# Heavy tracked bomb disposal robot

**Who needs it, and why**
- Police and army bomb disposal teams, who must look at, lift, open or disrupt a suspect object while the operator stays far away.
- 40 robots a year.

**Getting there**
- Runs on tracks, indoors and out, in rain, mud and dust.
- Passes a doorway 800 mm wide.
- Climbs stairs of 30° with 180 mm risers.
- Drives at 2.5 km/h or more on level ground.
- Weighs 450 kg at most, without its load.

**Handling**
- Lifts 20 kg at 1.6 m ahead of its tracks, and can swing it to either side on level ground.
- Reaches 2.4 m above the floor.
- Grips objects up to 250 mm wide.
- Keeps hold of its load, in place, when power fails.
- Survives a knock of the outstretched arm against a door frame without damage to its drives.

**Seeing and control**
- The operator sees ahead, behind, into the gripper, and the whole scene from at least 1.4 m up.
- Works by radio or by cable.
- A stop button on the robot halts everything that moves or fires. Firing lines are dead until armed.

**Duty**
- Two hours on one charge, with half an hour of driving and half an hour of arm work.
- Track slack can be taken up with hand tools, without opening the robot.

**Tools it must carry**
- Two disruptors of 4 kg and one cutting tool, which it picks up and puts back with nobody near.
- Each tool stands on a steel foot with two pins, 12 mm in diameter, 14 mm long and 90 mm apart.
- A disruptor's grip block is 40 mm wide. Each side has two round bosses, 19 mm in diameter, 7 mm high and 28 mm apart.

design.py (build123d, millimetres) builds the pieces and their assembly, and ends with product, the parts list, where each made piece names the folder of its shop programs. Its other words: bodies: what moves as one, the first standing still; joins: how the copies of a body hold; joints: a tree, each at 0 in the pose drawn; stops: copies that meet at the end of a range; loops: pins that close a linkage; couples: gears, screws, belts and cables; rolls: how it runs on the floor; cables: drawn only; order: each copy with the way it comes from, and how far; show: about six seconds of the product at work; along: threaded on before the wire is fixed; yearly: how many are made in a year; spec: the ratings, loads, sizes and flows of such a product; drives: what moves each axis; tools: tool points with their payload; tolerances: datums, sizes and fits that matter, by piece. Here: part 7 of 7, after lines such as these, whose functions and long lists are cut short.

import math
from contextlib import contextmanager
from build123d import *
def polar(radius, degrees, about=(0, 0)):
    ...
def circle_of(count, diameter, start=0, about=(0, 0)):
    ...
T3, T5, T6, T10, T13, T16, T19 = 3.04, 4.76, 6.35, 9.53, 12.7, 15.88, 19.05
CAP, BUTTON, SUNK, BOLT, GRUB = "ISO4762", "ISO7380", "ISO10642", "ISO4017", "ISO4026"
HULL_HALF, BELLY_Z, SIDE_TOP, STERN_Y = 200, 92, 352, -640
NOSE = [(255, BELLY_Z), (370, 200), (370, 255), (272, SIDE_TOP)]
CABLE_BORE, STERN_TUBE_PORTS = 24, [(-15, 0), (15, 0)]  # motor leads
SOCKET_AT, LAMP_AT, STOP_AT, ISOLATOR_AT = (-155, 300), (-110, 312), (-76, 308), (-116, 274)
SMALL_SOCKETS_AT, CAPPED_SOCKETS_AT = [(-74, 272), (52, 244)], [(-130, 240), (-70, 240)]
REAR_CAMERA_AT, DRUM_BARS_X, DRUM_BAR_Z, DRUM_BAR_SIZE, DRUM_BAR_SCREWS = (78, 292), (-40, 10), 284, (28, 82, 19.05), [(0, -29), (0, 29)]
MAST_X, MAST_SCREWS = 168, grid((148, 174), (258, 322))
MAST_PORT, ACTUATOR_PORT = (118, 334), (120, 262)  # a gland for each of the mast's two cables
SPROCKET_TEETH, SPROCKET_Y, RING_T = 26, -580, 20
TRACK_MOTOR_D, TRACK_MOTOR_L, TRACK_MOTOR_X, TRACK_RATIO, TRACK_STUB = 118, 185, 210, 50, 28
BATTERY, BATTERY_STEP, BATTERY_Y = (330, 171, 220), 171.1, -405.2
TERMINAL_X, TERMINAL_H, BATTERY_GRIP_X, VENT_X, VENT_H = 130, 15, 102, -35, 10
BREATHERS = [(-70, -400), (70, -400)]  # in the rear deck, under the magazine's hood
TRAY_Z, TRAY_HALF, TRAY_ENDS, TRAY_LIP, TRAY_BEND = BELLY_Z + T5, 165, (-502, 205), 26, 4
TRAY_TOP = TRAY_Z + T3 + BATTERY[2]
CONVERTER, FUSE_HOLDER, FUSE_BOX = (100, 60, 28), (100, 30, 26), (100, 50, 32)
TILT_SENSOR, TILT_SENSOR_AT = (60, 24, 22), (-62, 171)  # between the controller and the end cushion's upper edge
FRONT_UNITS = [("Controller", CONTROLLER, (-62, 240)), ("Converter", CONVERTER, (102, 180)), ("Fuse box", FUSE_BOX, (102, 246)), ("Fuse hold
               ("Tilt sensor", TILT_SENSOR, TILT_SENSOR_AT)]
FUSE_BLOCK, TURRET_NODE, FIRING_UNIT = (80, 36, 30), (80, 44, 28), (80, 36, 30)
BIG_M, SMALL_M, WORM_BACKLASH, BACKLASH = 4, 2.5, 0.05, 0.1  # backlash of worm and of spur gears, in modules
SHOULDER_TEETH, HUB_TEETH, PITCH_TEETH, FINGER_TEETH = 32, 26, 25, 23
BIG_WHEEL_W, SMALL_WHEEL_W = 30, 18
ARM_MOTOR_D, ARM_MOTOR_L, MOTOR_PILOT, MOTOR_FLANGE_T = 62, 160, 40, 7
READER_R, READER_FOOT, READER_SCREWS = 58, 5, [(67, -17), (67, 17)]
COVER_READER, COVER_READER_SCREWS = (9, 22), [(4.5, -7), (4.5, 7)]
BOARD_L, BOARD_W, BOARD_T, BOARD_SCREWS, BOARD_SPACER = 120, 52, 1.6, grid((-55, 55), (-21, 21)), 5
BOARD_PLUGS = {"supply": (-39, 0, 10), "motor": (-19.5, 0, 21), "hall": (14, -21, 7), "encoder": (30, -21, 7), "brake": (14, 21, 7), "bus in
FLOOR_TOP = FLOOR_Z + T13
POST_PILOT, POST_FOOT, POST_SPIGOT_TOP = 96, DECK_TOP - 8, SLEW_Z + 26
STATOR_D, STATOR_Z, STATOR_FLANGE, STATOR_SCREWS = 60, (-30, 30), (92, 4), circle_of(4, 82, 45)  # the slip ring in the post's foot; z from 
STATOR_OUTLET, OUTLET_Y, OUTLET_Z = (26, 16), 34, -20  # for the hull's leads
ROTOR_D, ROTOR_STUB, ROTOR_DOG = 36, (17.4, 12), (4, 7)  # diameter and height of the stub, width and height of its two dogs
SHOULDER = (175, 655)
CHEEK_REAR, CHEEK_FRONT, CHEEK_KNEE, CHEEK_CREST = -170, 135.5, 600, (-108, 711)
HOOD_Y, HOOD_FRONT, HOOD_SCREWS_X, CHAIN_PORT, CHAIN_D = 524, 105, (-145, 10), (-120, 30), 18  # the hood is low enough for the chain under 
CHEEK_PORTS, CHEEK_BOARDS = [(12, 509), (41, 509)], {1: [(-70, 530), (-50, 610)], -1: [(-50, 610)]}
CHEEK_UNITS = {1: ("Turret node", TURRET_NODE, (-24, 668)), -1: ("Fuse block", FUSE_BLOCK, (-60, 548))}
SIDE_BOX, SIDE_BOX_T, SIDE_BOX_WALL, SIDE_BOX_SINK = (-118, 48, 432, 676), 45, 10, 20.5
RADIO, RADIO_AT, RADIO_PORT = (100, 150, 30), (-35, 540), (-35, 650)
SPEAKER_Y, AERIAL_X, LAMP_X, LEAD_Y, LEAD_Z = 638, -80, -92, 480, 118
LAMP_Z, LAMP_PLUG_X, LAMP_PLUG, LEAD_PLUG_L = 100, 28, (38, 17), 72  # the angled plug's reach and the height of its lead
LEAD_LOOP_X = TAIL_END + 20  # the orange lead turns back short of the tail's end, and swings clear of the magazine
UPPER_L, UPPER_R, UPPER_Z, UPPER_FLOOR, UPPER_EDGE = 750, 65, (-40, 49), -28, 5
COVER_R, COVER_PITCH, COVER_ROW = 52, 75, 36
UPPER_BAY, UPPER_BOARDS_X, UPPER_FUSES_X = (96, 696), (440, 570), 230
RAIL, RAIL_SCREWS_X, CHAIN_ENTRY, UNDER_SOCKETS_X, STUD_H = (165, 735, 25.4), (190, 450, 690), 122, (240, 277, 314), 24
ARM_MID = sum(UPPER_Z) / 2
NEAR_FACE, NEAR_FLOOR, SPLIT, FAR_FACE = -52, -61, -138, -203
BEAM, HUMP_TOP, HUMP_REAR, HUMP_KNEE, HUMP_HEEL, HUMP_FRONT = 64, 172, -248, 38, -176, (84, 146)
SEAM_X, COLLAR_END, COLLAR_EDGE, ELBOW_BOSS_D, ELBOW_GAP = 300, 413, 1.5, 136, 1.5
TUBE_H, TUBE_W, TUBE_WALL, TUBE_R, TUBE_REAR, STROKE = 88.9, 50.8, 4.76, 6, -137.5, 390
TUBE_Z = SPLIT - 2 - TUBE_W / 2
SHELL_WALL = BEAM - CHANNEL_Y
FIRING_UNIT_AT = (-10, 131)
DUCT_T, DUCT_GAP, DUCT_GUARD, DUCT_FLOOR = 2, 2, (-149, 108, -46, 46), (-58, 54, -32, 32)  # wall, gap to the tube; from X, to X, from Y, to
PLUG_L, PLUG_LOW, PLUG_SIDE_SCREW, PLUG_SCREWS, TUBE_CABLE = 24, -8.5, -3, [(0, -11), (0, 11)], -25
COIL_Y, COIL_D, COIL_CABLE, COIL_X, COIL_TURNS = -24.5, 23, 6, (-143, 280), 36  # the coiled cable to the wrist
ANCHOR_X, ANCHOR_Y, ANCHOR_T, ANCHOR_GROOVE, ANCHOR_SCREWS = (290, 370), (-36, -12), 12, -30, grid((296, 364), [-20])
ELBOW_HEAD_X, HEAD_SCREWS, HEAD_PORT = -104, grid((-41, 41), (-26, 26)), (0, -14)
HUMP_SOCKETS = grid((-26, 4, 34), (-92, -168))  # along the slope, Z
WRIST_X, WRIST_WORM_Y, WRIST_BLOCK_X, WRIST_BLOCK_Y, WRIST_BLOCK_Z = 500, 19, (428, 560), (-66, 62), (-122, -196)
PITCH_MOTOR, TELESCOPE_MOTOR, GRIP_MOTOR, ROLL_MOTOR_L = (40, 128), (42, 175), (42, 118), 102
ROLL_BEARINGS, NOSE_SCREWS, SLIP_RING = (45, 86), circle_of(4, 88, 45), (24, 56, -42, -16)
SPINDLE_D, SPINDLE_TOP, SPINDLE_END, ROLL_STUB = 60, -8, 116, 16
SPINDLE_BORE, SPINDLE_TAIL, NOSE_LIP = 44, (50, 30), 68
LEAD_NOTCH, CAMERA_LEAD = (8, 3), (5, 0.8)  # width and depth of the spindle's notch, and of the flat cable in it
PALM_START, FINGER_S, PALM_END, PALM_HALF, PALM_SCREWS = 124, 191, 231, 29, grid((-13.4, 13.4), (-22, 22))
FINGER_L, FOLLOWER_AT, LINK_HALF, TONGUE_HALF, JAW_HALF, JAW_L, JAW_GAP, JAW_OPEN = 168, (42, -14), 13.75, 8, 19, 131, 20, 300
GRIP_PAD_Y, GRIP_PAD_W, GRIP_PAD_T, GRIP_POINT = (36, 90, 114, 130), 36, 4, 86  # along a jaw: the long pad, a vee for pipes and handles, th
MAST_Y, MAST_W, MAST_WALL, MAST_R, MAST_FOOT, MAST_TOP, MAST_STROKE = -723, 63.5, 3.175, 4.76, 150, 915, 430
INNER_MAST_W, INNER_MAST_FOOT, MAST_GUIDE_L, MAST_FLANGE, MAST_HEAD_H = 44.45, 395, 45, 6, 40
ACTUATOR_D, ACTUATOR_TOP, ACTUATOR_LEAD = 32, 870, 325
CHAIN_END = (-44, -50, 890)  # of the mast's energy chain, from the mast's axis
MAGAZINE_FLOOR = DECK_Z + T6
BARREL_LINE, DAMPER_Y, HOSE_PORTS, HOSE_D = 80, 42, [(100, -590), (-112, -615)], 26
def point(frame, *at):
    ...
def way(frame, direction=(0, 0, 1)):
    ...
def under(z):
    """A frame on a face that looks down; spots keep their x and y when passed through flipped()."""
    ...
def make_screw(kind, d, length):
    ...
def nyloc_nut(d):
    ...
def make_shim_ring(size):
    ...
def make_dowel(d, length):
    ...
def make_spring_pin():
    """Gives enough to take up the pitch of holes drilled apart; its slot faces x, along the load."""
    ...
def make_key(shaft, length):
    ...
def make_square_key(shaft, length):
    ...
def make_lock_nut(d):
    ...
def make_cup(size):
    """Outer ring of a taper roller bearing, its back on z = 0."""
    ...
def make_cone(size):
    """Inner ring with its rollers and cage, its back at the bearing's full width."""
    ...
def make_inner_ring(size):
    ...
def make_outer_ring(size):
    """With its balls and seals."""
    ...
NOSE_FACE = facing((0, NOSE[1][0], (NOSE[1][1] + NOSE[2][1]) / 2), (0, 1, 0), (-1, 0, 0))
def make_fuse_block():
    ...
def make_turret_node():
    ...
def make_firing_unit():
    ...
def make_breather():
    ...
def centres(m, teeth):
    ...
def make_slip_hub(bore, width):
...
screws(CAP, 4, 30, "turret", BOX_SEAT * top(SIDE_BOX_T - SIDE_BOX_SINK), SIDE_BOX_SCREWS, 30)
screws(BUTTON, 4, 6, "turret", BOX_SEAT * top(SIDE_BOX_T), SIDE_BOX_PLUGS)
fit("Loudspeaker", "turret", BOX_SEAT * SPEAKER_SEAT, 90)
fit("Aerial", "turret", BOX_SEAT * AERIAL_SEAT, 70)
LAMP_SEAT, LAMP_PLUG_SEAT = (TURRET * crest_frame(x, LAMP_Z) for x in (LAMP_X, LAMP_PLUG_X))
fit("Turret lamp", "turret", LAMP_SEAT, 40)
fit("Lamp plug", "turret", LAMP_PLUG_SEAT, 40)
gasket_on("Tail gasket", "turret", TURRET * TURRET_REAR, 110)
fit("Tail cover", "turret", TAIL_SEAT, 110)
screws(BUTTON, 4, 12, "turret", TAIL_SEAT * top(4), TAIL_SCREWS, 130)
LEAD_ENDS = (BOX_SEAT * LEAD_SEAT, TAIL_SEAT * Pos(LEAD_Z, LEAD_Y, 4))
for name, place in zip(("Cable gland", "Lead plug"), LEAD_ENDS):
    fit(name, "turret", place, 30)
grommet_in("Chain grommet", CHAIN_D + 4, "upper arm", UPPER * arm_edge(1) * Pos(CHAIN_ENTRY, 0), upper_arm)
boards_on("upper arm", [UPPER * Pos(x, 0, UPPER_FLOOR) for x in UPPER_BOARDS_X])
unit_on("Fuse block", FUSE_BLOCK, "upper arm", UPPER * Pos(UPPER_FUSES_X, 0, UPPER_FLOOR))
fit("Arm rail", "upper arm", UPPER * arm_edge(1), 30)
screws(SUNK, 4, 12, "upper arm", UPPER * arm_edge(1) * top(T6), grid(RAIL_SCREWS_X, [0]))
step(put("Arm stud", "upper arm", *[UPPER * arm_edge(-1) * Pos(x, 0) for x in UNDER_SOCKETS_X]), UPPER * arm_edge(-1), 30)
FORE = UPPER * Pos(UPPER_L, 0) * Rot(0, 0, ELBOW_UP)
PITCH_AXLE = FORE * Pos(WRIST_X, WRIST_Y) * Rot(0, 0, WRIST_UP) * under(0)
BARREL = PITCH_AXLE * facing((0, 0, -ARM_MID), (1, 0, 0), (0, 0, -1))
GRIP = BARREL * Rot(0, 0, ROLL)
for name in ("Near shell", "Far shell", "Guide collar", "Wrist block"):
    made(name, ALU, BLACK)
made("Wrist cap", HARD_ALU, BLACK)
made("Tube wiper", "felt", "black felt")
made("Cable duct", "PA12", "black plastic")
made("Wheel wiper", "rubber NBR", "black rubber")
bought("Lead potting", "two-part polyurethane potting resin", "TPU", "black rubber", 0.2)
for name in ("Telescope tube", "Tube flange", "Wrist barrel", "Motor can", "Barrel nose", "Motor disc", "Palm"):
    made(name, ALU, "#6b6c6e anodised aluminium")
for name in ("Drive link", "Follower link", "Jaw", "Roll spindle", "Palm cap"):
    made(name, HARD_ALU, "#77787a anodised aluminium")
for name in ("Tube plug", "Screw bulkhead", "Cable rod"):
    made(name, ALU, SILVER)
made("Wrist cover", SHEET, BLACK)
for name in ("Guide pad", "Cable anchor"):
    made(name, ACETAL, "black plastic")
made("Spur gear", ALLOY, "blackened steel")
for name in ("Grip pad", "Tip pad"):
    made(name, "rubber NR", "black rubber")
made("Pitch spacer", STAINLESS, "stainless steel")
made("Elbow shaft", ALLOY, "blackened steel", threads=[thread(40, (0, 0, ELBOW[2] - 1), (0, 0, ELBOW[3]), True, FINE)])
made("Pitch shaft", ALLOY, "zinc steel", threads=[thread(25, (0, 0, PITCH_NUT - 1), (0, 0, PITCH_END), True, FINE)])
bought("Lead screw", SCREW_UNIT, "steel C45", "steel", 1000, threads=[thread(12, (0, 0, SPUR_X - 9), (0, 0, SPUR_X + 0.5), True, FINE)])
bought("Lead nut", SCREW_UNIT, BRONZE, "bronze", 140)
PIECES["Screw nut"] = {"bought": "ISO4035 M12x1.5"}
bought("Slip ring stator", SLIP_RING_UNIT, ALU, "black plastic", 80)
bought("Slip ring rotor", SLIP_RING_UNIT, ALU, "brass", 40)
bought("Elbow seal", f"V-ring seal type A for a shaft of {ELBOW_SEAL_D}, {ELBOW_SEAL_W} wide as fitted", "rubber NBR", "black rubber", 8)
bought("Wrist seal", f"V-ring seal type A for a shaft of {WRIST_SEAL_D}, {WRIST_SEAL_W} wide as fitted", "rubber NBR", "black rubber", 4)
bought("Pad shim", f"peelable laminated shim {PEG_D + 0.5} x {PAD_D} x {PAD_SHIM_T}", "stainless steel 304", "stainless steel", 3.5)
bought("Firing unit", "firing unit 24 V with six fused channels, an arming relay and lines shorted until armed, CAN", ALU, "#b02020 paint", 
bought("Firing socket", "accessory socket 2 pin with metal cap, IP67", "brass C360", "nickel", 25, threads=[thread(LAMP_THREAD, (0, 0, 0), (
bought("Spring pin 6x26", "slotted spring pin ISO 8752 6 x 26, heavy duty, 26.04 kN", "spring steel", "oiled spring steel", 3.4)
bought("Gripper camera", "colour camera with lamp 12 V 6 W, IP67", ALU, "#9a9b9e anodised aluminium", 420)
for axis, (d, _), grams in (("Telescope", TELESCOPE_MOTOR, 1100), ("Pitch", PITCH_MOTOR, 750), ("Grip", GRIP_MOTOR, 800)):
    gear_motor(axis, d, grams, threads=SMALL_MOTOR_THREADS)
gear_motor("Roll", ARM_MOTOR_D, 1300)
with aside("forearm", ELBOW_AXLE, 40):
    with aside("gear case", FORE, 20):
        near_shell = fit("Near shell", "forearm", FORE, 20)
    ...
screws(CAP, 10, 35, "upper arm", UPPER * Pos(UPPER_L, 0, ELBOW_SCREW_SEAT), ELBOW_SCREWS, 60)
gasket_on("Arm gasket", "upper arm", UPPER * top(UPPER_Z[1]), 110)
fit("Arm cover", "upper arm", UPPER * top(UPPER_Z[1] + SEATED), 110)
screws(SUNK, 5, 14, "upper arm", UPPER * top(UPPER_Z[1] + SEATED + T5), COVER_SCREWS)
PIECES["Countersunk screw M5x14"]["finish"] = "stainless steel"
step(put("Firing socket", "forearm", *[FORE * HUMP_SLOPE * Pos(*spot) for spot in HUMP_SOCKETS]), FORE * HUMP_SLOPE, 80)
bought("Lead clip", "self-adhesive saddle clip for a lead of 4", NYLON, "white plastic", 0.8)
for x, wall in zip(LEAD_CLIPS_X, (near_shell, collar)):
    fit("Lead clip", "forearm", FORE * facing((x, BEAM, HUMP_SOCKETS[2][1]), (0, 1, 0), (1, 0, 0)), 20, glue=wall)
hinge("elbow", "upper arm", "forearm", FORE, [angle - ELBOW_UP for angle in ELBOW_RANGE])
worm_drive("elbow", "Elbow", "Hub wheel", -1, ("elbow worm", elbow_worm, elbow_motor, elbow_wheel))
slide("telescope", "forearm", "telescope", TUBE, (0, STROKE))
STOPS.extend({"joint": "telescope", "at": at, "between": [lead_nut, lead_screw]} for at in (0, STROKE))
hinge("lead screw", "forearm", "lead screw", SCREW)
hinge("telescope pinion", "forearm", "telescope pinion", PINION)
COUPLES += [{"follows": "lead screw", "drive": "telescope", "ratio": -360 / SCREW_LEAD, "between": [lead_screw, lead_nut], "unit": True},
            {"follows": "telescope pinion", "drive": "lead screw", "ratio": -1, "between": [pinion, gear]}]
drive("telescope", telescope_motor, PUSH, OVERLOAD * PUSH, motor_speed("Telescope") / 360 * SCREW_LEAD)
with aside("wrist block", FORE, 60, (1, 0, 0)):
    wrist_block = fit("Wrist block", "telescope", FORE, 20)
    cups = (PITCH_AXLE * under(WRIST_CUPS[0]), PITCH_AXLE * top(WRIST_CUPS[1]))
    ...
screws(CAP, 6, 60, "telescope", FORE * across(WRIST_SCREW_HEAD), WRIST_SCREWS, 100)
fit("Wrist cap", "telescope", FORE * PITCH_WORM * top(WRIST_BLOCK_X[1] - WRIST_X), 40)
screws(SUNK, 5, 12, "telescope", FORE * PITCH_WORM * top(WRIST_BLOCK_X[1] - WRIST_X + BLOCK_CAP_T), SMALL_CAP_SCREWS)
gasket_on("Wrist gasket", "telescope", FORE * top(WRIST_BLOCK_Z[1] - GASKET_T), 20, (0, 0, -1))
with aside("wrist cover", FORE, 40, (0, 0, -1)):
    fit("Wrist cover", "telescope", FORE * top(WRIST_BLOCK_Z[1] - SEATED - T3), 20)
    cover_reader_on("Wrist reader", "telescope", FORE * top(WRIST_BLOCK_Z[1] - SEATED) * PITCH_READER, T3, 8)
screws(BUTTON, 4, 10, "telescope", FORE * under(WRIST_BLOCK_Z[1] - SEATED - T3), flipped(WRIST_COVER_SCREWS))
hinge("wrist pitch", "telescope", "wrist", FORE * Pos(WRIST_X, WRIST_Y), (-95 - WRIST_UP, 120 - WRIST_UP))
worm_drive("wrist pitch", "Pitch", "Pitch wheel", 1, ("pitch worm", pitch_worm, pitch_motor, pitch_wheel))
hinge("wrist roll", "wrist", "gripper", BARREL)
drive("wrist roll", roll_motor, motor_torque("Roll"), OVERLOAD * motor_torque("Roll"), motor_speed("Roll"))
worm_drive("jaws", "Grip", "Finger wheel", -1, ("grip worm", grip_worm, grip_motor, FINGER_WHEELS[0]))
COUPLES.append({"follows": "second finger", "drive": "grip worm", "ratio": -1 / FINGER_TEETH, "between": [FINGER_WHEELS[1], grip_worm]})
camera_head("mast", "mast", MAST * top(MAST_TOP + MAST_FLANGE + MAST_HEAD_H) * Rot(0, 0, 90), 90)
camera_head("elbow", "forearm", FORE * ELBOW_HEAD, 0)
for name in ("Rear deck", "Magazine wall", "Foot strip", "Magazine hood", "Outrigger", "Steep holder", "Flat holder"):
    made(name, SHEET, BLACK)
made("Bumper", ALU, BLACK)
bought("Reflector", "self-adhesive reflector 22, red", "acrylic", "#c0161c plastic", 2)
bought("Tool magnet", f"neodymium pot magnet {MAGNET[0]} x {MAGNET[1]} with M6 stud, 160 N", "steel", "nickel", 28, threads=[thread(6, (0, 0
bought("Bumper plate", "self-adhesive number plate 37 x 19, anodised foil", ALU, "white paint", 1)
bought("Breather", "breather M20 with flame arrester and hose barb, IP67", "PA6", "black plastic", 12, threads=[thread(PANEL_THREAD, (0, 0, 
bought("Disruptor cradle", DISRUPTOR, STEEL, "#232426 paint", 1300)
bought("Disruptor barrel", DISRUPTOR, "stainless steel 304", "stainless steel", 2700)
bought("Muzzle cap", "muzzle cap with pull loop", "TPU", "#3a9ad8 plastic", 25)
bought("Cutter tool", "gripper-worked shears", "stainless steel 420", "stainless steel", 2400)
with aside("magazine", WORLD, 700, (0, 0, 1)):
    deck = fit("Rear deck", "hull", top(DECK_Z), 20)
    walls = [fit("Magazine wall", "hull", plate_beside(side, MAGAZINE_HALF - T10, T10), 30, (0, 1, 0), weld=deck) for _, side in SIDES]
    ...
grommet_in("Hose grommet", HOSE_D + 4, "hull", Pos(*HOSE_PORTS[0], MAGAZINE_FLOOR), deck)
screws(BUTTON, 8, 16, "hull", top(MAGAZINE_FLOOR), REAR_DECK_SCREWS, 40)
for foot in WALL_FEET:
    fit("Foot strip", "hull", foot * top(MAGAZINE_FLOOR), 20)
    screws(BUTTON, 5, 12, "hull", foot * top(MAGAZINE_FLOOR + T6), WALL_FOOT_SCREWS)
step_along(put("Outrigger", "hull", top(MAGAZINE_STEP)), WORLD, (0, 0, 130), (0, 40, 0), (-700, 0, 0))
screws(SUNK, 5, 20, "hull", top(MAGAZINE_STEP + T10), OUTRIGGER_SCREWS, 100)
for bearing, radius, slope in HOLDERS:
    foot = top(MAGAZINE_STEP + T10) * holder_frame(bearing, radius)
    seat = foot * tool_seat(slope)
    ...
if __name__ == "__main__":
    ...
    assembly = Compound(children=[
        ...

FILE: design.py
        *copies(make_driver_board(), "Driver board"),  # Driver board
        *copies(make_screw(CAP, 3, 12), "Cap screw M3x12"),  # Cap screw M3x12
        *copies(make_turret_node(), "Turret node"),  # Turret node
        *copies(make_fuse_block(), "Fuse block"),  # Fuse block
        *copies(make_cheek_gasket(), "Cheek gasket"),  # Cheek gasket
        *copies(make_left_cover(), "Left cover"),  # Left cover
        *copies(make_cover_reader(), "Cover reader"),  # Cover reader
        *copies(make_wrist_reader(), "Wrist reader"),  # Wrist reader
        *copies(make_screw(BUTTON, 3, 10), "Button screw M3x10"),  # Button screw M3x10
        *copies(make_screw(BUTTON, 4, 12), "Button screw M4x12"),  # Button screw M4x12
        *copies(make_right_cover(), "Right cover"),  # Right cover
        *copies(make_lug_bar(), "Lug bar"),  # Lug bar
        *copies(make_screw(BUTTON, 6, 12), "Button screw M6x12"),  # Button screw M6x12
        *copies(make_radio(), "Radio"),  # Radio
        *copies(make_box_gasket(), "Box gasket"),  # Box gasket
        *copies(make_side_box(), "Side box"),  # Side box
        *copies(make_screw(CAP, 4, 30), "Cap screw M4x30"),  # Cap screw M4x30
        *copies(make_loudspeaker(), "Loudspeaker"),  # Loudspeaker
        *copies(make_aerial(), "Aerial"),  # Aerial
        *copies(make_turret_lamp(), "Turret lamp"),  # Turret lamp
        *copies(make_lamp_plug(), "Lamp plug"),  # Lamp plug
        *copies(make_tail_gasket(), "Tail gasket"),  # Tail gasket
        *copies(make_tail_cover(), "Tail cover"),  # Tail cover
        *copies(make_arm_rail(), "Arm rail"),  # Arm rail
        *copies(make_screw(SUNK, 4, 12), "Countersunk screw M4x12"),  # Countersunk screw M4x12
        *copies(make_lead_plug(), "Lead plug"),  # Lead plug
        *copies(make_arm_stud(), "Arm stud"),  # Arm stud
        *copies(make_near_shell(), "Near shell"),  # Near shell
        *copies(make_pad_shim(), "Pad shim"),  # Pad shim
        *copies(make_guide_pad(), "Guide pad"),  # Guide pad
        *copies(make_elbow_motor(), "Elbow motor"),  # Elbow motor
        *copies(make_elbow_motor_shaft(), "Elbow motor shaft"),  # Elbow motor shaft
        *copies(make_elbow_seal(), "Elbow seal"),  # Elbow seal
        *copies(make_cable_duct(), "Cable duct"),  # Cable duct
        *copies(make_screw(CAP, 4, 40), "Cap screw M4x40"),  # Cap screw M4x40
        *copies(make_elbow_shaft(), "Elbow shaft"),  # Elbow shaft
        *copies(make_dowel(8, 20), "Dowel 8x20"),  # Dowel 8x20
        *copies(make_firing_unit(), "Firing unit"),  # Firing unit
        *copies(make_far_shell(), "Far shell"),  # Far shell
        *copies(make_telescope_tube(), "Telescope tube"),  # Telescope tube
        *copies(make_tube_flange(), "Tube flange"),  # Tube flange
        *copies(make_cable_anchor(), "Cable anchor"),  # Cable anchor
        *copies(make_screw(SUNK, 4, 16), "Countersunk screw M4x16"),  # Countersunk screw M4x16
        *copies(make_pitch_motor(), "Pitch motor"),  # Pitch motor
        *copies(make_pitch_motor_shaft(), "Pitch motor shaft"),  # Pitch motor shaft
        *copies(make_screw(SUNK, 4, 20), "Countersunk screw M4x20"),  # Countersunk screw M4x20
        *copies(make_guide_collar(), "Guide collar"),  # Guide collar
        *copies(make_tube_wiper(), "Tube wiper"),  # Tube wiper
        *copies(make_tube_plug(), "Tube plug"),  # Tube plug
        *copies(make_lead_screw(), "Lead screw"),  # Lead screw
        *copies(make_lead_nut(), "Lead nut"),  # Lead nut
        *copies(make_screw(SUNK, 4, 10), "Countersunk screw M4x10"),  # Countersunk screw M4x10
        *copies(make_cone("30202"), "Cone 30202"),  # Cone 30202
        *copies(make_screw_bulkhead(), "Screw bulkhead"),  # Screw bulkhead
        *copies(make_cup("30202"), "Cup 30202"),  # Cup 30202
        *copies(make_cable_rod(), "Cable rod"),  # Cable rod
        *copies(make_screw(SUNK, 6, 35), "Countersunk screw M6x35"),  # Countersunk screw M6x35
        *copies(make_telescope_motor(), "Telescope motor"),  # Telescope motor
        *copies(make_telescope_motor_shaft(), "Telescope motor shaft"),  # Telescope motor shaft
        *copies(make_key(14, 10), "Key 5x5x10"),  # Key 5x5x10
        *copies(make_spur_gear(), "Spur gear"),  # Spur gear
        *copies(make_screw_nut(), "Screw nut"),  # Screw nut
        *copies(make_screw(SUNK, 6, 16), "Countersunk screw M6x16"),  # Countersunk screw M6x16
        *copies(make_screw(CAP, 6, 40), "Cap screw M6x40"),  # Cap screw M6x40
        *copies(make_screw(CAP, 10, 35), "Cap screw M10x35"),  # Cap screw M10x35
        *copies(make_arm_gasket(), "Arm gasket"),  # Arm gasket
        *copies(make_arm_cover(), "Arm cover"),  # Arm cover
        *copies(make_screw(SUNK, 5, 14), "Countersunk screw M5x14"),  # Countersunk screw M5x14
        *copies(make_firing_socket(), "Firing socket"),  # Firing socket
        *copies(make_lead_clip(), "Lead clip"),  # Lead clip
        *copies(make_wrist_block(), "Wrist block"),  # Wrist block
        *copies(make_cup("32005"), "Cup 32005"),  # Cup 32005
        *copies(make_wrist_seal(), "Wrist seal"),  # Wrist seal
        *copies(make_wrist_barrel(), "Wrist barrel"),  # Wrist barrel
        *copies(make_roll_spindle(), "Roll spindle"),  # Roll spindle
        *copies(make_inner_ring("6812"), "Inner ring 6812"),  # Inner ring 6812
        *copies(make_outer_ring("6812"), "Outer ring 6812"),  # Outer ring 6812
        *copies(make_slip_ring_stator(), "Slip ring stator"),  # Slip ring stator
        *copies(make_slip_ring_rotor(), "Slip ring rotor"),  # Slip ring rotor
        *copies(make_key(14, 20), "Key 5x5x20"),  # Key 5x5x20
        *copies(make_barrel_nose(), "Barrel nose"),  # Barrel nose
        *copies(make_screw(SUNK, 4, 14), "Countersunk screw M4x14"),  # Countersunk screw M4x14
        *copies(make_roll_motor(), "Roll motor"),  # Roll motor
        *copies(make_roll_motor_shaft(), "Roll motor shaft"),  # Roll motor shaft
        *copies(make_screw(CAP, 5, 16), "Cap screw M5x16"),  # Cap screw M5x16
        *copies(make_motor_can(), "Motor can"),  # Motor can
        *copies(make_dowel(4, 20), "Dowel 4x20"),  # Dowel 4x20
        *copies(make_motor_disc(), "Motor disc"),  # Motor disc
        *copies(make_grip_motor(), "Grip motor"),  # Grip motor
        *copies(make_grip_motor_shaft(), "Grip motor shaft"),  # Grip motor shaft
        *copies(make_palm(), "Palm"),  # Palm
        *copies(make_lead_potting(), "Lead potting"),  # Lead potting
        *copies(make_wheel_wiper(), "Wheel wiper"),  # Wheel wiper
        *copies(make_screw(CAP, 5, 50), "Cap screw M5x50"),  # Cap screw M5x50
        *copies(make_small_worm(), "Small worm"),  # Small worm
        *copies(make_bearing_shield(), "Bearing shield"),  # Bearing shield
        *copies(make_square_key(12, 28), "Square key 4x4x28"),  # Square key 4x4x28
        *copies(make_shim_ring("30202"), "Shim ring 30202"),  # Shim ring 30202
        *copies(make_palm_cap(), "Palm cap"),  # Palm cap
        *copies(make_drive_link(), "Drive link"),  # Drive link
        *copies(make_finger_wheel(), "Finger wheel"),  # Finger wheel
        *copies(make_spring_pin(), "Spring pin 6x26"),  # Spring pin 6x26
        *copies(make_jaw(), "Jaw"),  # Jaw
        *copies(make_grip_pad(), "Grip pad"),  # Grip pad
        *copies(make_tip_pad(), "Tip pad"),  # Tip pad
        *copies(make_dowel(8, 26), "Dowel 8x26"),  # Dowel 8x26
        *copies(make_follower_link(), "Follower link"),  # Follower link
        *copies(make_dowel(10, 55), "Dowel 10x55"),  # Dowel 10x55
        *copies(make_dowel(8, 55), "Dowel 8x55"),  # Dowel 8x55
        *copies(make_gripper_camera(), "Gripper camera"),  # Gripper camera
        *copies(make_screw(CAP, 4, 12), "Cap screw M4x12"),  # Cap screw M4x12
        *copies(make_pitch_shaft(), "Pitch shaft"),  # Pitch shaft
        *copies(make_screw(SUNK, 6, 20), "Countersunk screw M6x20"),  # Countersunk screw M6x20
        *copies(make_cone("32005"), "Cone 32005"),  # Cone 32005
        *copies(make_pitch_spacer(), "Pitch spacer"),  # Pitch spacer
        *copies(make_pitch_wheel(), "Pitch wheel"),  # Pitch wheel
        *copies(make_slip_hub(25, SMALL_WHEEL_W), "Slip hub 25"),  # Slip hub 25
        *copies(make_square_key(25, 19), "Square key 8x7x19"),  # Square key 8x7x19
        *copies(make_pitch_encoder_ring(), "Pitch encoder ring"),  # Pitch encoder ring
        *copies(make_lock_nut(25), "Lock nut M25"),  # Lock nut M25
        *copies(make_screw(CAP, 6, 60), "Cap screw M6x60"),  # Cap screw M6x60
        *copies(make_wrist_cap(), "Wrist cap"),  # Wrist cap
        *copies(make_wrist_gasket(), "Wrist gasket"),  # Wrist gasket
        *copies(make_wrist_cover(), "Wrist cover"),  # Wrist cover
        *copies(make_screw(BUTTON, 3, 8), "Button screw M3x8"),  # Button screw M3x8
        *copies(make_screw(BUTTON, 4, 10), "Button screw M4x10"),  # Button screw M4x10
        *copies(make_head_base(), "Head base"),  # Head base
        *copies(make_head_yoke(), "Head yoke"),  # Head yoke
        *copies(make_head_camera(), "Head camera"),  # Head camera
        *copies(make_rear_deck(), "Rear deck"),  # Rear deck
        *copies(make_magazine_wall(), "Magazine wall"),  # Magazine wall
        *copies(make_magazine_hood(), "Magazine hood"),  # Magazine hood
        *copies(make_bumper(), "Bumper"),  # Bumper
        *copies(make_reflector(), "Reflector"),  # Reflector
        *copies(make_bumper_plate(), "Bumper plate"),  # Bumper plate
        *copies(make_breather(), "Breather"),  # Breather
        *copies(make_hose_grommet(), "Hose grommet"),  # Hose grommet
        *copies(make_screw(BUTTON, 8, 16), "Button screw M8x16"),  # Button screw M8x16
        *copies(make_foot_strip(), "Foot strip"),  # Foot strip
        *copies(make_outrigger(), "Outrigger"),  # Outrigger
        *copies(make_steep_holder(), "Steep holder"),  # Steep holder
        *copies(make_tool_magnet(), "Tool magnet"),  # Tool magnet
        *copies(nyloc_nut(6), "Nut M6"),  # Nut M6
        *copies(make_screw(BUTTON, 6, 14), "Button screw M6x14"),  # Button screw M6x14
        *copies(make_disruptor_cradle(), "Disruptor cradle"),  # Disruptor cradle
        *copies(make_disruptor_barrel(), "Disruptor barrel"),  # Disruptor barrel
        *copies(make_muzzle_cap(), "Muzzle cap"),  # Muzzle cap
        *copies(make_flat_holder(), "Flat holder"),  # Flat holder
        *copies(make_cutter_tool(), "Cutter tool"),  # Cutter tool
    ])

# ---------------------------------------------------------------- cables

CABLES = []
RED, BLUE, DARK, ORANGE = "#b02020 rubber", "#27408b rubber", "black rubber", "#e06a1c rubber"


def on(body, frame, *corners):
    return [(body, Vector(point(frame, *corner))) for corner in corners]


def cable(d, finish, corners, radius=0):
    """Straight runs between the corners, joined by bends of three diameters or of the radius given."""
    legs = [b - a for (_, a), (_, b) in zip(corners, corners[1:])]
    station = lambda body, at, leg: [body, [round(v, 1) for v in at], [round(v, 3) for v in leg.normalized()]]
    through = [station(*corners[0], legs[0])]
    for k, ((body, at), before, after) in enumerate(zip(corners[1:], legs, legs[1:])):
        room = min(before.length * (0.95 if k == 0 else 0.48), after.length * (0.95 if k == len(legs) - 2 else 0.48))
        back = min(max(radius, 3.1 * d) * math.tan(math.radians(before.get_angle(after) / 2)), room)
        through += [station(body, at - before.normalized() * back, before), station(body, at + after.normalized() * back, after)] if back > 1 else [station(body, at, after)]
    CABLES.append({"d": d, "finish": finish, "through": through + [station(*corners[-1], legs[-1])]})


def plug(board, name, rise):
    """From a driver board's plug straight up to that height over the board."""
    x, y, high = BOARD_PLUGS[name]
    return on(*board, (x, y, BOARD_SPACER + BOARD_T + high), (x, y, rise))


def socket(unit, x, y, rise):
    """From a socket on top of a boxed unit straight up to that height over its foot."""
    body, frame, size = unit
    return on(body, frame, (x, y, size[2]), (x, y, rise))


def in_hull(*corners):
    return on("hull", WORLD, *corners)


def in_turret(*corners):
    return on("turret", TURRET, *corners)


def in_upper_arm(*corners):
    return on("upper arm", UPPER, *corners)


def in_forearm(*corners):
    return on("forearm", FORE, *corners)


# Hull
POLE_Z, POLES_Y = TRAY_TOP + TERMINAL_H - 4, [BATTERY_Y + k * BATTERY_STEP for k in range(4)]
REAR_WALL, FRONT_WALL, PANEL_BACK = *TRAY_ENDS, STERN_Y + 22
# On the left, a link joins the minus of each outer battery to the plus of its neighbour. On the right lie the outer two's plus (24 V) and the middle two's minus (0 V)
for first, x in ((0, -TERMINAL_X), (2, -TERMINAL_X), (1, TERMINAL_X)):
    cable(9, BLUE if first == 1 else DARK, in_hull((x, POLES_Y[first] + 9, POLE_Z), (x, POLES_Y[first + 1] - 9, POLE_Z)))
cable(9, RED, in_hull((TERMINAL_X + 9, POLES_Y[0], POLE_Z), (160, POLES_Y[0] + 30, POLE_Z), (160, POLES_Y[3] - 30, POLE_Z), (TERMINAL_X + 9, POLES_Y[3], POLE_Z)))
FUSE_Z, BOX_Z, BOX_FACE, ISOLATOR_BACK = FRONT_UNITS[3][2][1], FRONT_UNITS[2][2][1], FRONT_WALL + FUSE_BOX[2], STERN_Y + T10 + 24
cable(9, RED, in_hull((TERMINAL_X, POLES_Y[3] + 9, POLE_Z), (TERMINAL_X, 265, POLE_Z + 2), (-20, 275, 305), (-70, 265, FUSE_Z), (-70, FRONT_WALL + 26, FUSE_Z)))
cable(9, RED, in_hull((-134, FRONT_WALL + 26, FUSE_Z), (-134, 270, FUSE_Z), (-160, 268, 338), (-160, -545, 338), (-134, -570, 285), (ISOLATOR_AT[0] - 10, ISOLATOR_BACK, ISOLATOR_AT[1] + 6)))
cable(9, RED, in_hull((ISOLATOR_AT[0] + 6, ISOLATOR_BACK, ISOLATOR_AT[1] - 10), (ISOLATOR_AT[0] + 6, -574, 262), (-12, -586, 262), (-12, REAR_WALL - 50, 262)))
cable(9, BLUE, in_hull((TERMINAL_X - 9, POLES_Y[1], POLE_Z), (100, POLES_Y[1] - 40, POLE_Z), (100, -580, POLE_Z + 4), (100, -585, 280), (100, REAR_WALL - 42, 280)))
cable(9, BLUE, in_hull((TERMINAL_X - 9, POLES_Y[2], POLE_Z + 2), (-100, POLES_Y[2] - 60, POLE_Z + 8), (-100, -575, POLE_Z + 4), (-100, -578, 285), (-100, REAR_WALL - 42, 285)))
for _, side in SIDES:
    cable(9, RED, in_hull((side * 14, REAR_WALL - 50, 290), (side * 14, -582, 290), (side * 74, -582, 290), (side * 74, REAR_WALL - 42, 290)))
    port = side * STERN_TUBE_PORTS[1][0]
    for d, finish, x, (off, y) in ((8, RED, 64, polar(4.8, 120)), (8, DARK, 76, polar(4.8, 240)), (8, BLUE, 88, polar(4.8, 0)), (3.5, DARK, 52, polar(8, 180))):  # the motor's three phases; brake and Hall sensors
        slot = port + side * off
        cable(d, finish, in_hull((side * x, REAR_WALL - 42, 266), (side * x, SPROCKET_Y + y, 266), (slot, SPROCKET_Y + y, 266), (slot, SPROCKET_Y + y, 205), (side * (TRACK_MOTOR_X - TRACK_MOTOR_L), SPROCKET_Y + y, 170)))
cable(4, DARK, in_hull((STOP_AT[0], PANEL_BACK, STOP_AT[1]), (STOP_AT[0], -600, STOP_AT[1]), (0, -595, 300), (0, REAR_WALL - 50, 298)))
to_fuse_box = lambda lane, x, z: [(lane, -500, 347), (lane, 262, 347), (x, 268, z), (x, BOX_FACE, z)]
cable(6, DARK, in_hull((SOCKET_AT[0], PANEL_BACK, SOCKET_AT[1]), (SOCKET_AT[0], -590, SOCKET_AT[1]), (-148, -570, 347), *to_fuse_box(-148, -146, BOX_Z - 14)))  # charging
cable(8, RED, in_hull((-134, FRONT_WALL + 13, FUSE_Z - FUSE_HOLDER[1] / 2), (-134, FRONT_WALL + 13, BOX_Z + FUSE_BOX[1] / 2)))
RAILS_Y = REAR_WALL - TRAY_LIP - 14  # both rails rise clear of the tray's cut edge
cable(8, RED, in_hull((-22, RAILS_Y, 304), (-22, RAILS_Y, 345), (-116, -520, 347), *to_fuse_box(-116, -116, BOX_Z + 10)[1:]))  # control rail, from the contactor's inlet
cable(8, RED, in_hull((22, RAILS_Y, 304), (22, RAILS_Y, 349), (-102, -480, 349), *to_fuse_box(-102, -102, BOX_Z + 10)[1:]))  # drive rail, from its outlet
cable(4, RED, in_hull((MAST_PORT[0], PANEL_BACK, MAST_PORT[1]), (MAST_PORT[0], -596, MAST_PORT[1]), (-90, -560, 349), *to_fuse_box(-90, -76, BOX_Z + 10)))  # the mast's head, on the drive rail
cable(4, RED, in_hull((ACTUATOR_PORT[0], PANEL_BACK, ACTUATOR_PORT[1]), (ACTUATOR_PORT[0], -594, ACTUATOR_PORT[1]), (126, -594, 316), (MAST_PORT[0], -596, MAST_PORT[1])))  # the actuator, on the same fuse
NIPPLES = [point(place, VENT_X, 0, BATTERY[2] + VENT_H) for place in BATTERIES[::-1]]
VENT_RUN = [(x, y + along, z) for (x, y, z), ends in zip(NIPPLES, ((0, -110), (20, -20), (20, -20), (20, -20))) for along in ends]
cable(6, "clear", in_hull(*VENT_RUN, (BREATHERS[0][0], POLES_Y[0] - 40, NIPPLES[0][2] + 2), (*BREATHERS[0], MAGAZINE_FLOOR - 22)))  # degassing hose, with a tee on each nipple
cable(8, BLUE, in_hull((TERMINAL_X, POLES_Y[2] + 9, POLE_Z), (100, POLES_Y[2] + 60, POLE_Z + 4), (-88, 150, POLE_Z + 4), (-88, 268, POLE_Z + 4), (-88, 272, BOX_Z + 10), (-88, BOX_FACE, BOX_Z + 10)))
cable(3, DARK, in_hull((-10, REAR_WALL - 44, 304), (-10, REAR_WALL - 44, 343), (-130, -470, 343), (-130, 258, 343), (-128, 258, BOX_Z - 14), (-128, BOX_FACE, BOX_Z - 14)))  # the contactor's coil
for k, (x, z) in enumerate([LAMP_AT, REAR_CAMERA_AT, MAST_PORT, *CAPPED_SOCKETS_AT, *SMALL_SOCKETS_AT, ACTUATOR_PORT]):
    lane, layer = 42 + 4 * (k % 4), 4 * (k < 4)  # two layers, between the slip ring and the right strap's buffer
    cable(3.5, DARK, in_hull((x, PANEL_BACK, z), (x, -603, z), (lane, -603, 343 + layer), (lane, -560, 343 + layer), (lane, 255 + layer, 343 + layer), (lane, 255 + layer, 288 - layer), (lane, FRONT_WALL + 32, 288 - layer)))

for x, lane in ((-62, -48), (62, -43)):  # the amplifiers' bus passes left of the slip ring
    cable(4, BLUE, in_hull((x, REAR_WALL - 36, 306), (x, REAR_WALL - 36, 336), (x / 4, -480, 336), (lane, -60, 336), (lane, 150, 336), (10 + x / 8, 252, 336), (10 + x / 8, 252, 270), (10 + x / 8, FRONT_WALL + 32, 270)))
CONVERTER_TOP = FRONT_UNITS[1][2][1] + CONVERTER[1] / 2
cable(6, DARK, in_hull((-100, FRONT_WALL + 13, BOX_Z - FUSE_BOX[1] / 2), (-100, FRONT_WALL + 13, CONVERTER_TOP)))
for z in (BOX_Z, CONVERTER_TOP - 10):
    cable(6, DARK, in_hull((-52, FRONT_WALL + 18, z), (-28, FRONT_WALL + 18, z)))
cable(4, DARK, in_hull((0, NOSE[1][0], point(NOSE_FACE)[2]), (0, 330, point(NOSE_FACE)[2]), (20, 280, 220), (20, FRONT_WALL + 32, 220)))
TILT_X, TILT_SENSOR_Z = -TILT_SENSOR_AT[0], TILT_SENSOR_AT[1]
cable(3, DARK, in_hull((TILT_X, FRONT_WALL + TILT_SENSOR[2], TILT_SENSOR_Z), (TILT_X, FRONT_WALL + 50, TILT_SENSOR_Z), (TILT_X, FRONT_WALL + 50, 205), (TILT_X, FRONT_WALL + 32, 205)))  # tilt sensor

# Mast and magazine
through_gland = lambda x, z, out: [(x, PANEL_BACK, z), (x, STERN_Y - out, z)]
cable(4, DARK, in_hull(*through_gland(*ACTUATOR_PORT, 40), (MAST_X - 60, MAST_Y, ACTUATOR_LEAD), (MAST_X - ACTUATOR_D / 2, MAST_Y, ACTUATOR_LEAD)))
cable(7, DARK, in_hull(*through_gland(*MAST_PORT, 58), (MAST_X - 46, MAST_Y + 10, 420), (MAST_X - 38, MAST_Y + 10, 800), (MAST_X - 38, -770, 880)))
cable(26, DARK, on("hull", MAST, CHAIN_END) + in_hull((MAST_X - 48, -775, 405), (MAST_X + 32, -775, 405)) + on("mast", MAST, (22, -50, MAST_TOP + MAST_FLANGE + MAST_HEAD_H - 12)), 45)
cable(HOSE_D, "#6c6e72 plastic", in_hull((-212, -590, 572), (-125, -612, 560), (*HOSE_PORTS[1], 440), (0, -642, 418), (80, -635, 430), (*HOSE_PORTS[0], 420), (*HOSE_PORTS[0], 350)))

# Turret
(PORT_X, PORT_Y), (SECOND_PORT_X, _) = CHEEK_PORTS
CHAIN_X, CHAIN_Z = CHAIN_PORT
TURRET_BOARD, RIGHT_BOARD, LEFT_BOARD = (("turret", TURRET * in_cheek(side, at)) for side in (1, -1) for at in CHEEK_BOARDS[side])
NODE, TURRET_FUSES = (("turret", TURRET * in_cheek(side, at), size) for side, (_, size, at) in CHEEK_UNITS.items())
MOTOR_X = SHOULDER[0] - centres(BIG_M, SHOULDER_TEETH) - ARM_MOTOR_D / 2 + 4
# The harness ends on each side of the slip ring: two cores of 10 mm2, sleeved together in the hull, and a lead for bus, video and 12 V
STATOR_LEADS, ROTOR_LEADS = POST_FOOT + OUTLET_Z, POST_FOOT + STATOR_Z[1] + ROTOR_STUB[1]
(BUS_X, BUS_Z), *ROTOR_CORES = circle_of(3, 8, 90)
cable(12, DARK, in_hull((-64, BOX_FACE, BOX_Z - 8), (-64, 290, BOX_Z - 8), (-40, 272, 336), (-4, 120, STATOR_LEADS), (-4, OUTLET_Y, STATOR_LEADS)))
cable(6, BLUE, in_hull((-10, FRONT_WALL + 32, 255), (-10, 268, 255), (-10, 262, 336), (7, 120, STATOR_LEADS), (7, OUTLET_Y, STATOR_LEADS)))
for finish, (x, z) in zip((RED, DARK), ROTOR_CORES):
    rise = 55 + x
    cable(6, finish, in_turret((x, ROTOR_LEADS, z), (x, PORT_Y, z), (PORT_X + x, PORT_Y - 2, -44), (PORT_X + x, PORT_Y - 2, -CHEEK_FLOOR - rise)) + socket(TURRET_FUSES, 30, 8 - x, rise)[::-1])
cable(6, BLUE, in_turret((BUS_X, ROTOR_LEADS, BUS_Z), (BUS_X, PORT_Y, BUS_Z), (PORT_X + 4, PORT_Y + 3, 44), (PORT_X + 4, PORT_Y + 3, 112), (24, 620, 116)) + socket(NODE, 30, -10, 52)[::-1])
cable(6, RED, socket(TURRET_FUSES, -30, -8, 52) + plug(LEFT_BOARD, "supply", 52)[::-1])
for k, (d, end) in enumerate(((6, plug(TURRET_BOARD, "supply", 52)), (6, plug(RIGHT_BOARD, "supply", 58)), (3, socket(NODE, 15, -10, 46)))):
    x, y = polar(5.5, 90 + 120 * k, CHEEK_PORTS[1])
    cable(d, RED, socket(TURRET_FUSES, 15 - 15 * k, -8, 52) + in_turret((x, y, -118), (x, y, 118)) + end[::-1])
for start, end in ((socket(NODE, 0, -10, 40), plug(RIGHT_BOARD, "bus in", 40)), (plug(RIGHT_BOARD, "bus out", 34), plug(TURRET_BOARD, "bus in", 34))):
    cable(3, BLUE, start + end[::-1])
cable(3, BLUE, plug(TURRET_BOARD, "bus out", 34) + in_turret((PORT_X, PORT_Y + 7.5, 100), (PORT_X, PORT_Y + 7.5, -108)) + plug(LEFT_BOARD, "bus in", 44)[::-1])
for name, d, aside_by in (("motor", 6, 0), ("hall", 3, 6), ("brake", 2.5, -6)):
    cable(d, DARK, plug(TURRET_BOARD, name, 44) + in_turret((aside_by - 105, 462, 108)) + on("turret", PLACES["Turret motor"][0], (-ARM_MOTOR_D / 2, 0, aside_by - 20)))
    for side, board in ((1, RIGHT_BOARD), (-1, LEFT_BOARD)):
        cable(d, DARK, plug(board, name, 46) + in_turret((30, 585, side * (108 + aside_by)), (30, 452, side * (99 + aside_by)), (MOTOR_X, 452, side * (99 + aside_by))))
cable(2, DARK, plug(LEFT_BOARD, "encoder", 67.4) + in_turret((20, 620, -133.4), (140, 620, -133.4), (175, 605, -128), (215, 612, -128)) + on("turret", TURRET * SHOULDER_READER, (5, -COVER_READER[1] / 2, -128)))  # a flat cable
cable(3, DARK, plug(TURRET_BOARD, "encoder", 30) + in_turret((PORT_X - 5, PORT_Y - 5, 96), (PORT_X - 5, PORT_Y - 5, 45), (READER_R + 9, 497, 0), (READER_R + 9, FLOOR_TOP + READER_TOP, 0)))
cable(6, DARK, socket(NODE, RADIO_PORT[0] - CHEEK_UNITS[1][2][0], -16, 50) + in_turret((*RADIO_PORT, 162), (RADIO_AT[0], RADIO_AT[1] + RADIO[1] / 2, 160)))  # 12 V, video and bus of the radio
cable(3, DARK, in_turret((-70, 615, 155), (-72, 640, 155), (AERIAL_X, SIDE_BOX[3] - 6, 155)))
cable(3, DARK, in_turret((-80, 615, 161), (-84, SPEAKER_Y, 161), (SIDE_BOX[0] + SIDE_BOX_WALL, SPEAKER_Y, 161)))
cable(3, DARK, socket(NODE, -30, 0, 42) + on("turret", LAMP_PLUG_SEAT, (0, -6, -40), (0, 0, -22)))
cable(3, DARK, on("turret", LAMP_PLUG_SEAT, (-LAMP_PLUG[0], 0, LAMP_PLUG[1]), (-LAMP_PLUG[0] - 20, 0, LAMP_PLUG[1])) + on("turret", LAMP_SEAT, (40, 0, 11), (7, 0, 11)))
cable(6, ORANGE, on("turret", LEAD_ENDS[0], (0, 0, 16), (0, 0, 40)) + in_turret((-215, LEAD_Y - 26, 160), (LEAD_LOOP_X, LEAD_Y, 162), (LEAD_LOOP_X, LEAD_Y, LEAD_Z)) + on("turret", LEAD_ENDS[1], (0, 0, LEAD_PLUG_L)))  # an accessory link
cable(3, DARK, in_turret((160, 722, COVER_OUT + 1.5), (160, 645, COVER_OUT + 1.5), (160, 628, COVER_OUT + T6 + 1.5), (160, 585, COVER_OUT + T6 + 1.5), (168, 512, COVER_OUT), (CHEEK_FRONT, 548, 120)))
for d, finish, start, port, z in ((9, RED, socket(TURRET_FUSES, 30, -8, 60), (SECOND_PORT_X, PORT_Y, -126), -4), (6, BLUE, socket(NODE, 30, 10, 58) + in_turret((34, 620, 124)), (PORT_X + 3, PORT_Y - 4, 124), 4)):  # into the energy chain
    inward = (*port[:2], math.copysign(25, port[2]))
    cable(d, finish, start + in_turret(port, inward, (-30, 506, -22), (-90, 498, CHAIN_Z + z), (CHAIN_X, 498, CHAIN_Z + z), (CHAIN_X, HOOD_Y + 5, CHAIN_Z + z)))
cable(CHAIN_D, DARK, in_turret((CHAIN_X, HOOD_Y, CHAIN_Z), (CHAIN_X, 740, CHAIN_Z), (20, 872, 15)) + in_upper_arm((CHAIN_ENTRY, 150, ARM_MID), (CHAIN_ENTRY, COVER_ROW, ARM_MID)), 150)

# Arm
GAP_Z = DUCT_Z[1] + DUCT_T + 3  # the leads' plane in the duct
ELBOW_BOARD, TELESCOPE_BOARD = (("upper arm", UPPER * Pos(x, 0, UPPER_FLOOR)) for x in UPPER_BOARDS_X)
ARM_FUSES = ("upper arm", UPPER * Pos(UPPER_FUSES_X, 0, UPPER_FLOOR), FUSE_BLOCK)
FIRING = ("forearm", FORE * Pos(*FIRING_UNIT_AT) * under(NEAR_FLOOR), FIRING_UNIT)
for d, finish, x, y in ((9, RED, -4, -8), (6, BLUE, 5, 8)):
    cable(d, finish, in_upper_arm((CHAIN_ENTRY + x, COVER_ROW, ARM_MID), (CHAIN_ENTRY + x, y, ARM_MID + 8), (165, y, 38)) + socket(ARM_FUSES, -30, y, 66)[::-1])
for y, board in ((-10, ELBOW_BOARD), (10, TELESCOPE_BOARD)):
    cable(6, RED, socket(ARM_FUSES, 30, y, 54) + plug(board, "supply", 54)[::-1])
for start, board in ((socket(ARM_FUSES, 15, 10, 44), ELBOW_BOARD), (plug(ELBOW_BOARD, "bus out", 36), TELESCOPE_BOARD)):
    cable(3, BLUE, start + plug(board, "bus in", 40)[::-1])


def through_elbow(d, finish, start, x, y, onward):
    """Flat cables lie side by side in the elbow shaft, and leave it through the duct."""
    cable(d, finish, start + in_upper_arm((UPPER_BAY[1] - 25, y, 30 + x), (UPPER_L + x, y, 25 + x), (UPPER_L + x, y, -60)) + in_forearm((x, y, GAP_Z)) + onward)


TO_ELBOW_MOTOR = in_forearm((-66, 8, GAP_Z), (-105, 8, -112), (-190, 22, -100), (-190, 43, -97))
TO_TELESCOPE_MOTOR = in_forearm((12, 28, GAP_Z), (24, MOTOR_Y, GAP_Z), (24, MOTOR_Y, TUBE_Z), (TELESCOPE_MOTOR_X + TELESCOPE_MOTOR[1], MOTOR_Y, TUBE_Z))
TO_READER = in_forearm((READER_R + 9, 0, GAP_Z), (READER_R + 9, 0, NEAR_FLOOR - READER_TOP))
for y, board, onward in ((6, ELBOW_BOARD, TO_ELBOW_MOTOR), (2, TELESCOPE_BOARD, TO_TELESCOPE_MOTOR)):
    for name, d, x in (("motor", 2.5, 0), ("brake", 1.5, 3), ("hall", 1.5, -3), ("encoder", 1.5, -6)):
        through_elbow(d, BLUE, plug(board, name, 60 + y), x, y, TO_READER if (board, name) == (ELBOW_BOARD, "encoder") else onward)
TO_HUMP = in_forearm((40, 22, GAP_Z), (72, 40, GAP_Z), (72, 125, -110))
through_elbow(2.5, DARK, socket(ARM_FUSES, 0, 0, 70), 3, -2, TO_HUMP + in_forearm((ELBOW_HEAD_X, 135, (NEAR_FACE + FAR_FACE) / 2 - HEAD_PORT[1])) + on("forearm", FORE * ELBOW_HEAD, (*HEAD_PORT, 0)))
through_elbow(2.5, ORANGE, socket(ARM_FUSES, 0, -10, 66), -3, -2, TO_HUMP + socket(FIRING, 0, 10, 44)[::-1])
for k, spot in enumerate(HUMP_SOCKETS):
    cable(2.5, ORANGE, socket(FIRING, 30, 5 * k - 12, 42) + on("forearm", FORE * HUMP_SLOPE, (*spot, -34), (*spot, -SHELL_WALL)))
cable(4, "#c9c6bd rubber", on("forearm", FORE * HUMP_SLOPE, (*HUMP_SOCKETS[2], 17), (*HUMP_SOCKETS[2], 60)) + in_forearm((190, 112, -92), (165, BEAM + 2, -92), (COLLAR_END - 10, BEAM + 2, -92)))  # an accessory lead, clipped along the beam

# The wrist's cable is a heat-set coil of 2.6 m, which the stroke draws from 423 out to 813 between bulkhead and anchor; it is drawn as it lies retracted
COIL_START = (COIL_X[0], COIL_Y, TUBE_Z + COIL_D / 2)
through_elbow(2.5, DARK, socket(ARM_FUSES, 15, -10, 62), 0, -6, in_forearm((-60, -12, GAP_Z), (COIL_X[0], COIL_Y, GAP_Z), COIL_START))
COIL_STEP, COIL_STATIONS = (COIL_X[1] - COIL_X[0]) / COIL_TURNS, []
for k in range(4 * COIL_TURNS + 1):
    (y, z), (dy, dz) = polar(COIL_D / 2, 90 + 90 * k, (COIL_Y, TUBE_Z)), polar(math.pi * COIL_D, 180 + 90 * k)
    COIL_STATIONS.append(["forearm", point(FORE, COIL_X[0] + k * COIL_STEP / 4, y, z), way(FORE, Vector(COIL_STEP, dy, dz).normalized())])
ANCHOR_Z = TUBE_Z + TUBE_W / 2 - TUBE_WALL - COIL_CABLE / 2 + 0.1
CABLES.append({"d": COIL_CABLE, "finish": DARK, "through": COIL_STATIONS + [["telescope", point(FORE, x, ANCHOR_GROOVE, ANCHOR_Z), way(FORE, (1, 0, 0))] for x in ANCHOR_X]})
ANCHOR_END = (ANCHOR_X[1], ANCHOR_GROOVE, ANCHOR_Z)
cable(4, DARK, on("telescope", FORE, ANCHOR_END, (395, ANCHOR_GROOVE, ANCHOR_Z - 6), (392, -8, TUBE_Z), (300, -8, TUBE_Z), (300, WRIST_WORM_Y - 16, TUBE_Z)))  # pitch motor
cable(2, DARK, on("telescope", FORE, (306, WRIST_WORM_Y - 16, TUBE_Z), (306, -8, TUBE_Z - 8), (400, TUBE_CABLE + 4, TUBE_Z - 12), (466, TUBE_CABLE + 4, TUBE_Z - 12), (476, WRIST_Y + 14, WRIST_BLOCK_Z[1] + 10), (WRIST_X, WRIST_Y + 28, WRIST_BLOCK_Z[1] + 10))
      + on("telescope", FORE * PITCH_READER, (4, COVER_READER[1] / 2, WRIST_BLOCK_Z[1] + 10)))
cable(5, DARK, on("telescope", FORE, ANCHOR_END, (388, ANCHOR_GROOVE, ANCHOR_Z), (400, TUBE_CABLE - 1, TUBE_Z - 13), (464, TUBE_CABLE - 1, TUBE_Z - 13), (474, WRIST_Y, WRIST_BLOCK_Z[1] + 3), (WRIST_X, WRIST_Y, WRIST_BLOCK_Z[1] + 3))
      + on("wrist", PITCH_AXLE, (0, 0, 110), (0, 0, 27)) + on("wrist", BARREL, (-27, 0, SLIP_RING[3])))
cable(3, DARK, on("wrist", BARREL, (-20, 18, SLIP_RING[3]), (-17, 24, -8), (0, 31.5, -10), (0, 37.5, -26), (0, 37.5, -60), (0, 38, -110), (0, ARM_MOTOR_D / 2 - 2, -125)))

cable(3, DARK, on("gripper", GRIP, (0, -15, SLIP_RING[3]), (0, -16, SPINDLE_END - GRIP_MOTOR[1])))
BESIDE_MOTOR = -(SPINDLE_BORE + GRIP_MOTOR[0]) / 4
cable(CAMERA_LEAD[1], DARK, on("gripper", GRIP, (0, -17.5, SLIP_RING[3]), (0, -19, -3), (0, BESIDE_MOTOR, 6), (0, BESIDE_MOTOR, LEAD_S), (0, -50, LEAD_S), (0, -PALM_HALF - 40.5, 122), (0, -PALM_HALF - 40.5, 140)))  # a flat cable

product = {
    "name": "Tracked bomb disposal robot",
    "yearly": 40,
    "pieces": PIECES,
    "bodies": BODIES,
    "joins": JOINS,
    "joints": JOINTS,
    "stops": STOPS,
    "loops": LOOPS,
    "couples": COUPLES,
    "drives": DRIVES,
    "tools": [{"on": GRIP_PADS[0], "at": point(GRIP, 0, 0, FINGER_S + FINGER_L + GRIP_POINT), "payload_kg": 20}],
    "rolls": {"along": [0, 1, 0], "wheels": [[f"{word} track", RINGS[word]] for word, _ in SIDES]},
    # Rails: 24 V from four 12 V 85 Ah batteries (two in series, twice: the rear two and the front two), 150 A steady and 230 A for a minute, through the main fuse and the isolator; 25 mm2.
    #   Drive rail, behind the contactor, whose coil (3 A fuse) the stop button breaks. It feeds everything that moves or fires: the traction amplifiers, the arm's
    #     40 A fuse and the 5 A fuse of the mast actuator and the mast's head. Without it all brakes close, and the firing unit shorts its lines.
    #   Control rail, behind the isolator: controller and converter, 10 A each. The converter's 12 V, 8 A feeds cameras, tilt sensor, radio and loudspeaker.
    #   The charging socket reaches the batteries through its 30 A fuse and the main fuse, also with the isolator off. Their gas leaves by a hose and a breather.
    # Track motors (49 A rated, 98 A peak), brakes and Hall sensors: one traction amplifier each, through the stern tube's ports.
    # The turret's slip ring passes the arm's 24 V (40 A fuse) on two ways of 60 A, the 12 V (8 A) on two of 10 A, and CAN and three video lines on its signal ways.
    # The arm's harness ends on the fuse block in the left cheek: 15 A to each of the three boards in the cheeks, 3 A to the turret node, 30 A to the energy chain.
    #   Turret motor and both shoulder motors (10 A rated, 14 A peak each), their brakes and Hall sensors: one driver board each. The turret's board reads
    #   its encoder and turn counter, the left shoulder board the shoulder's. Each board fuses its brake with 1 A, and gives its sensors 3.3 V from a step-down converter.
    #   12 V, CAN and video come up beside the harness to the turret node, which serves radio, lamp, boards and the energy chain.
    # The chain ends on the fuse block in the upper arm: 15 A each to the elbow (14 A peak) and telescope (12 A) boards, 10 A to the wrist, 3 A each to the
    #   elbow's camera head and the firing unit. Flat cables pass the elbow shaft; those of head and wrist also carry 12 V, CAN and video.
    #   Pitch and grip (4.8 A peak) and roll (3.5 A) motors have their drivers, brakes and absolute encoders built in, and the pitch motor reads the wrist's encoder.
    #   They and the gripper camera hang on the coiled cable, the pitch shaft's lead and the wrist's slip ring (two ways for each pole).
    # The six accessory sockets hang on the firing unit alone. The controller keeps the sum of the arm's currents under 40 A.
    "cables": CABLES,
    "spec": {"grams": 375000, "volts": 24},
    # Each of these pairs is clamped up for its dowel holes, which are drilled and reamed through both to the press size; the loose piece's are then
    # opened to the sliding size, and the two are marked and stay together. The arm's other dowels meet a hole and a slot.
    "tolerances": {"together": [["Turret floor", "Right cheek"], ["Turret floor", "Left cheek"], ["Elbow shaft", "Upper arm"], ["Pitch shaft", "Wrist barrel"],
                                ["Motor disc", "Roll spindle"]]},
    "order": ORDER,
    "show": [
        {"move": {"roll": 450, "turret": 80, "mast": 300, "shoulder": 20, "elbow": -15, "mast pan": 25}, "seconds": 1.5},
        {"move": {"shoulder": -18, "elbow": 0, "telescope": 300, "wrist pitch": 14, "jaws": 45, "wrist roll": 58, "mast tilt": 12, "elbow tilt": 15}, "seconds": 1.5},
        {"move": {"jaws": 8}, "seconds": 0.7},
        {"move": {"shoulder": 35, "elbow": -25, "telescope": 0, "wrist pitch": 60, "wrist roll": 150, "elbow pan": -45}, "seconds": 1.3},
        {"move": {"roll": 0, "turret": 30, "mast": 0}, "seconds": 1.2}],
}
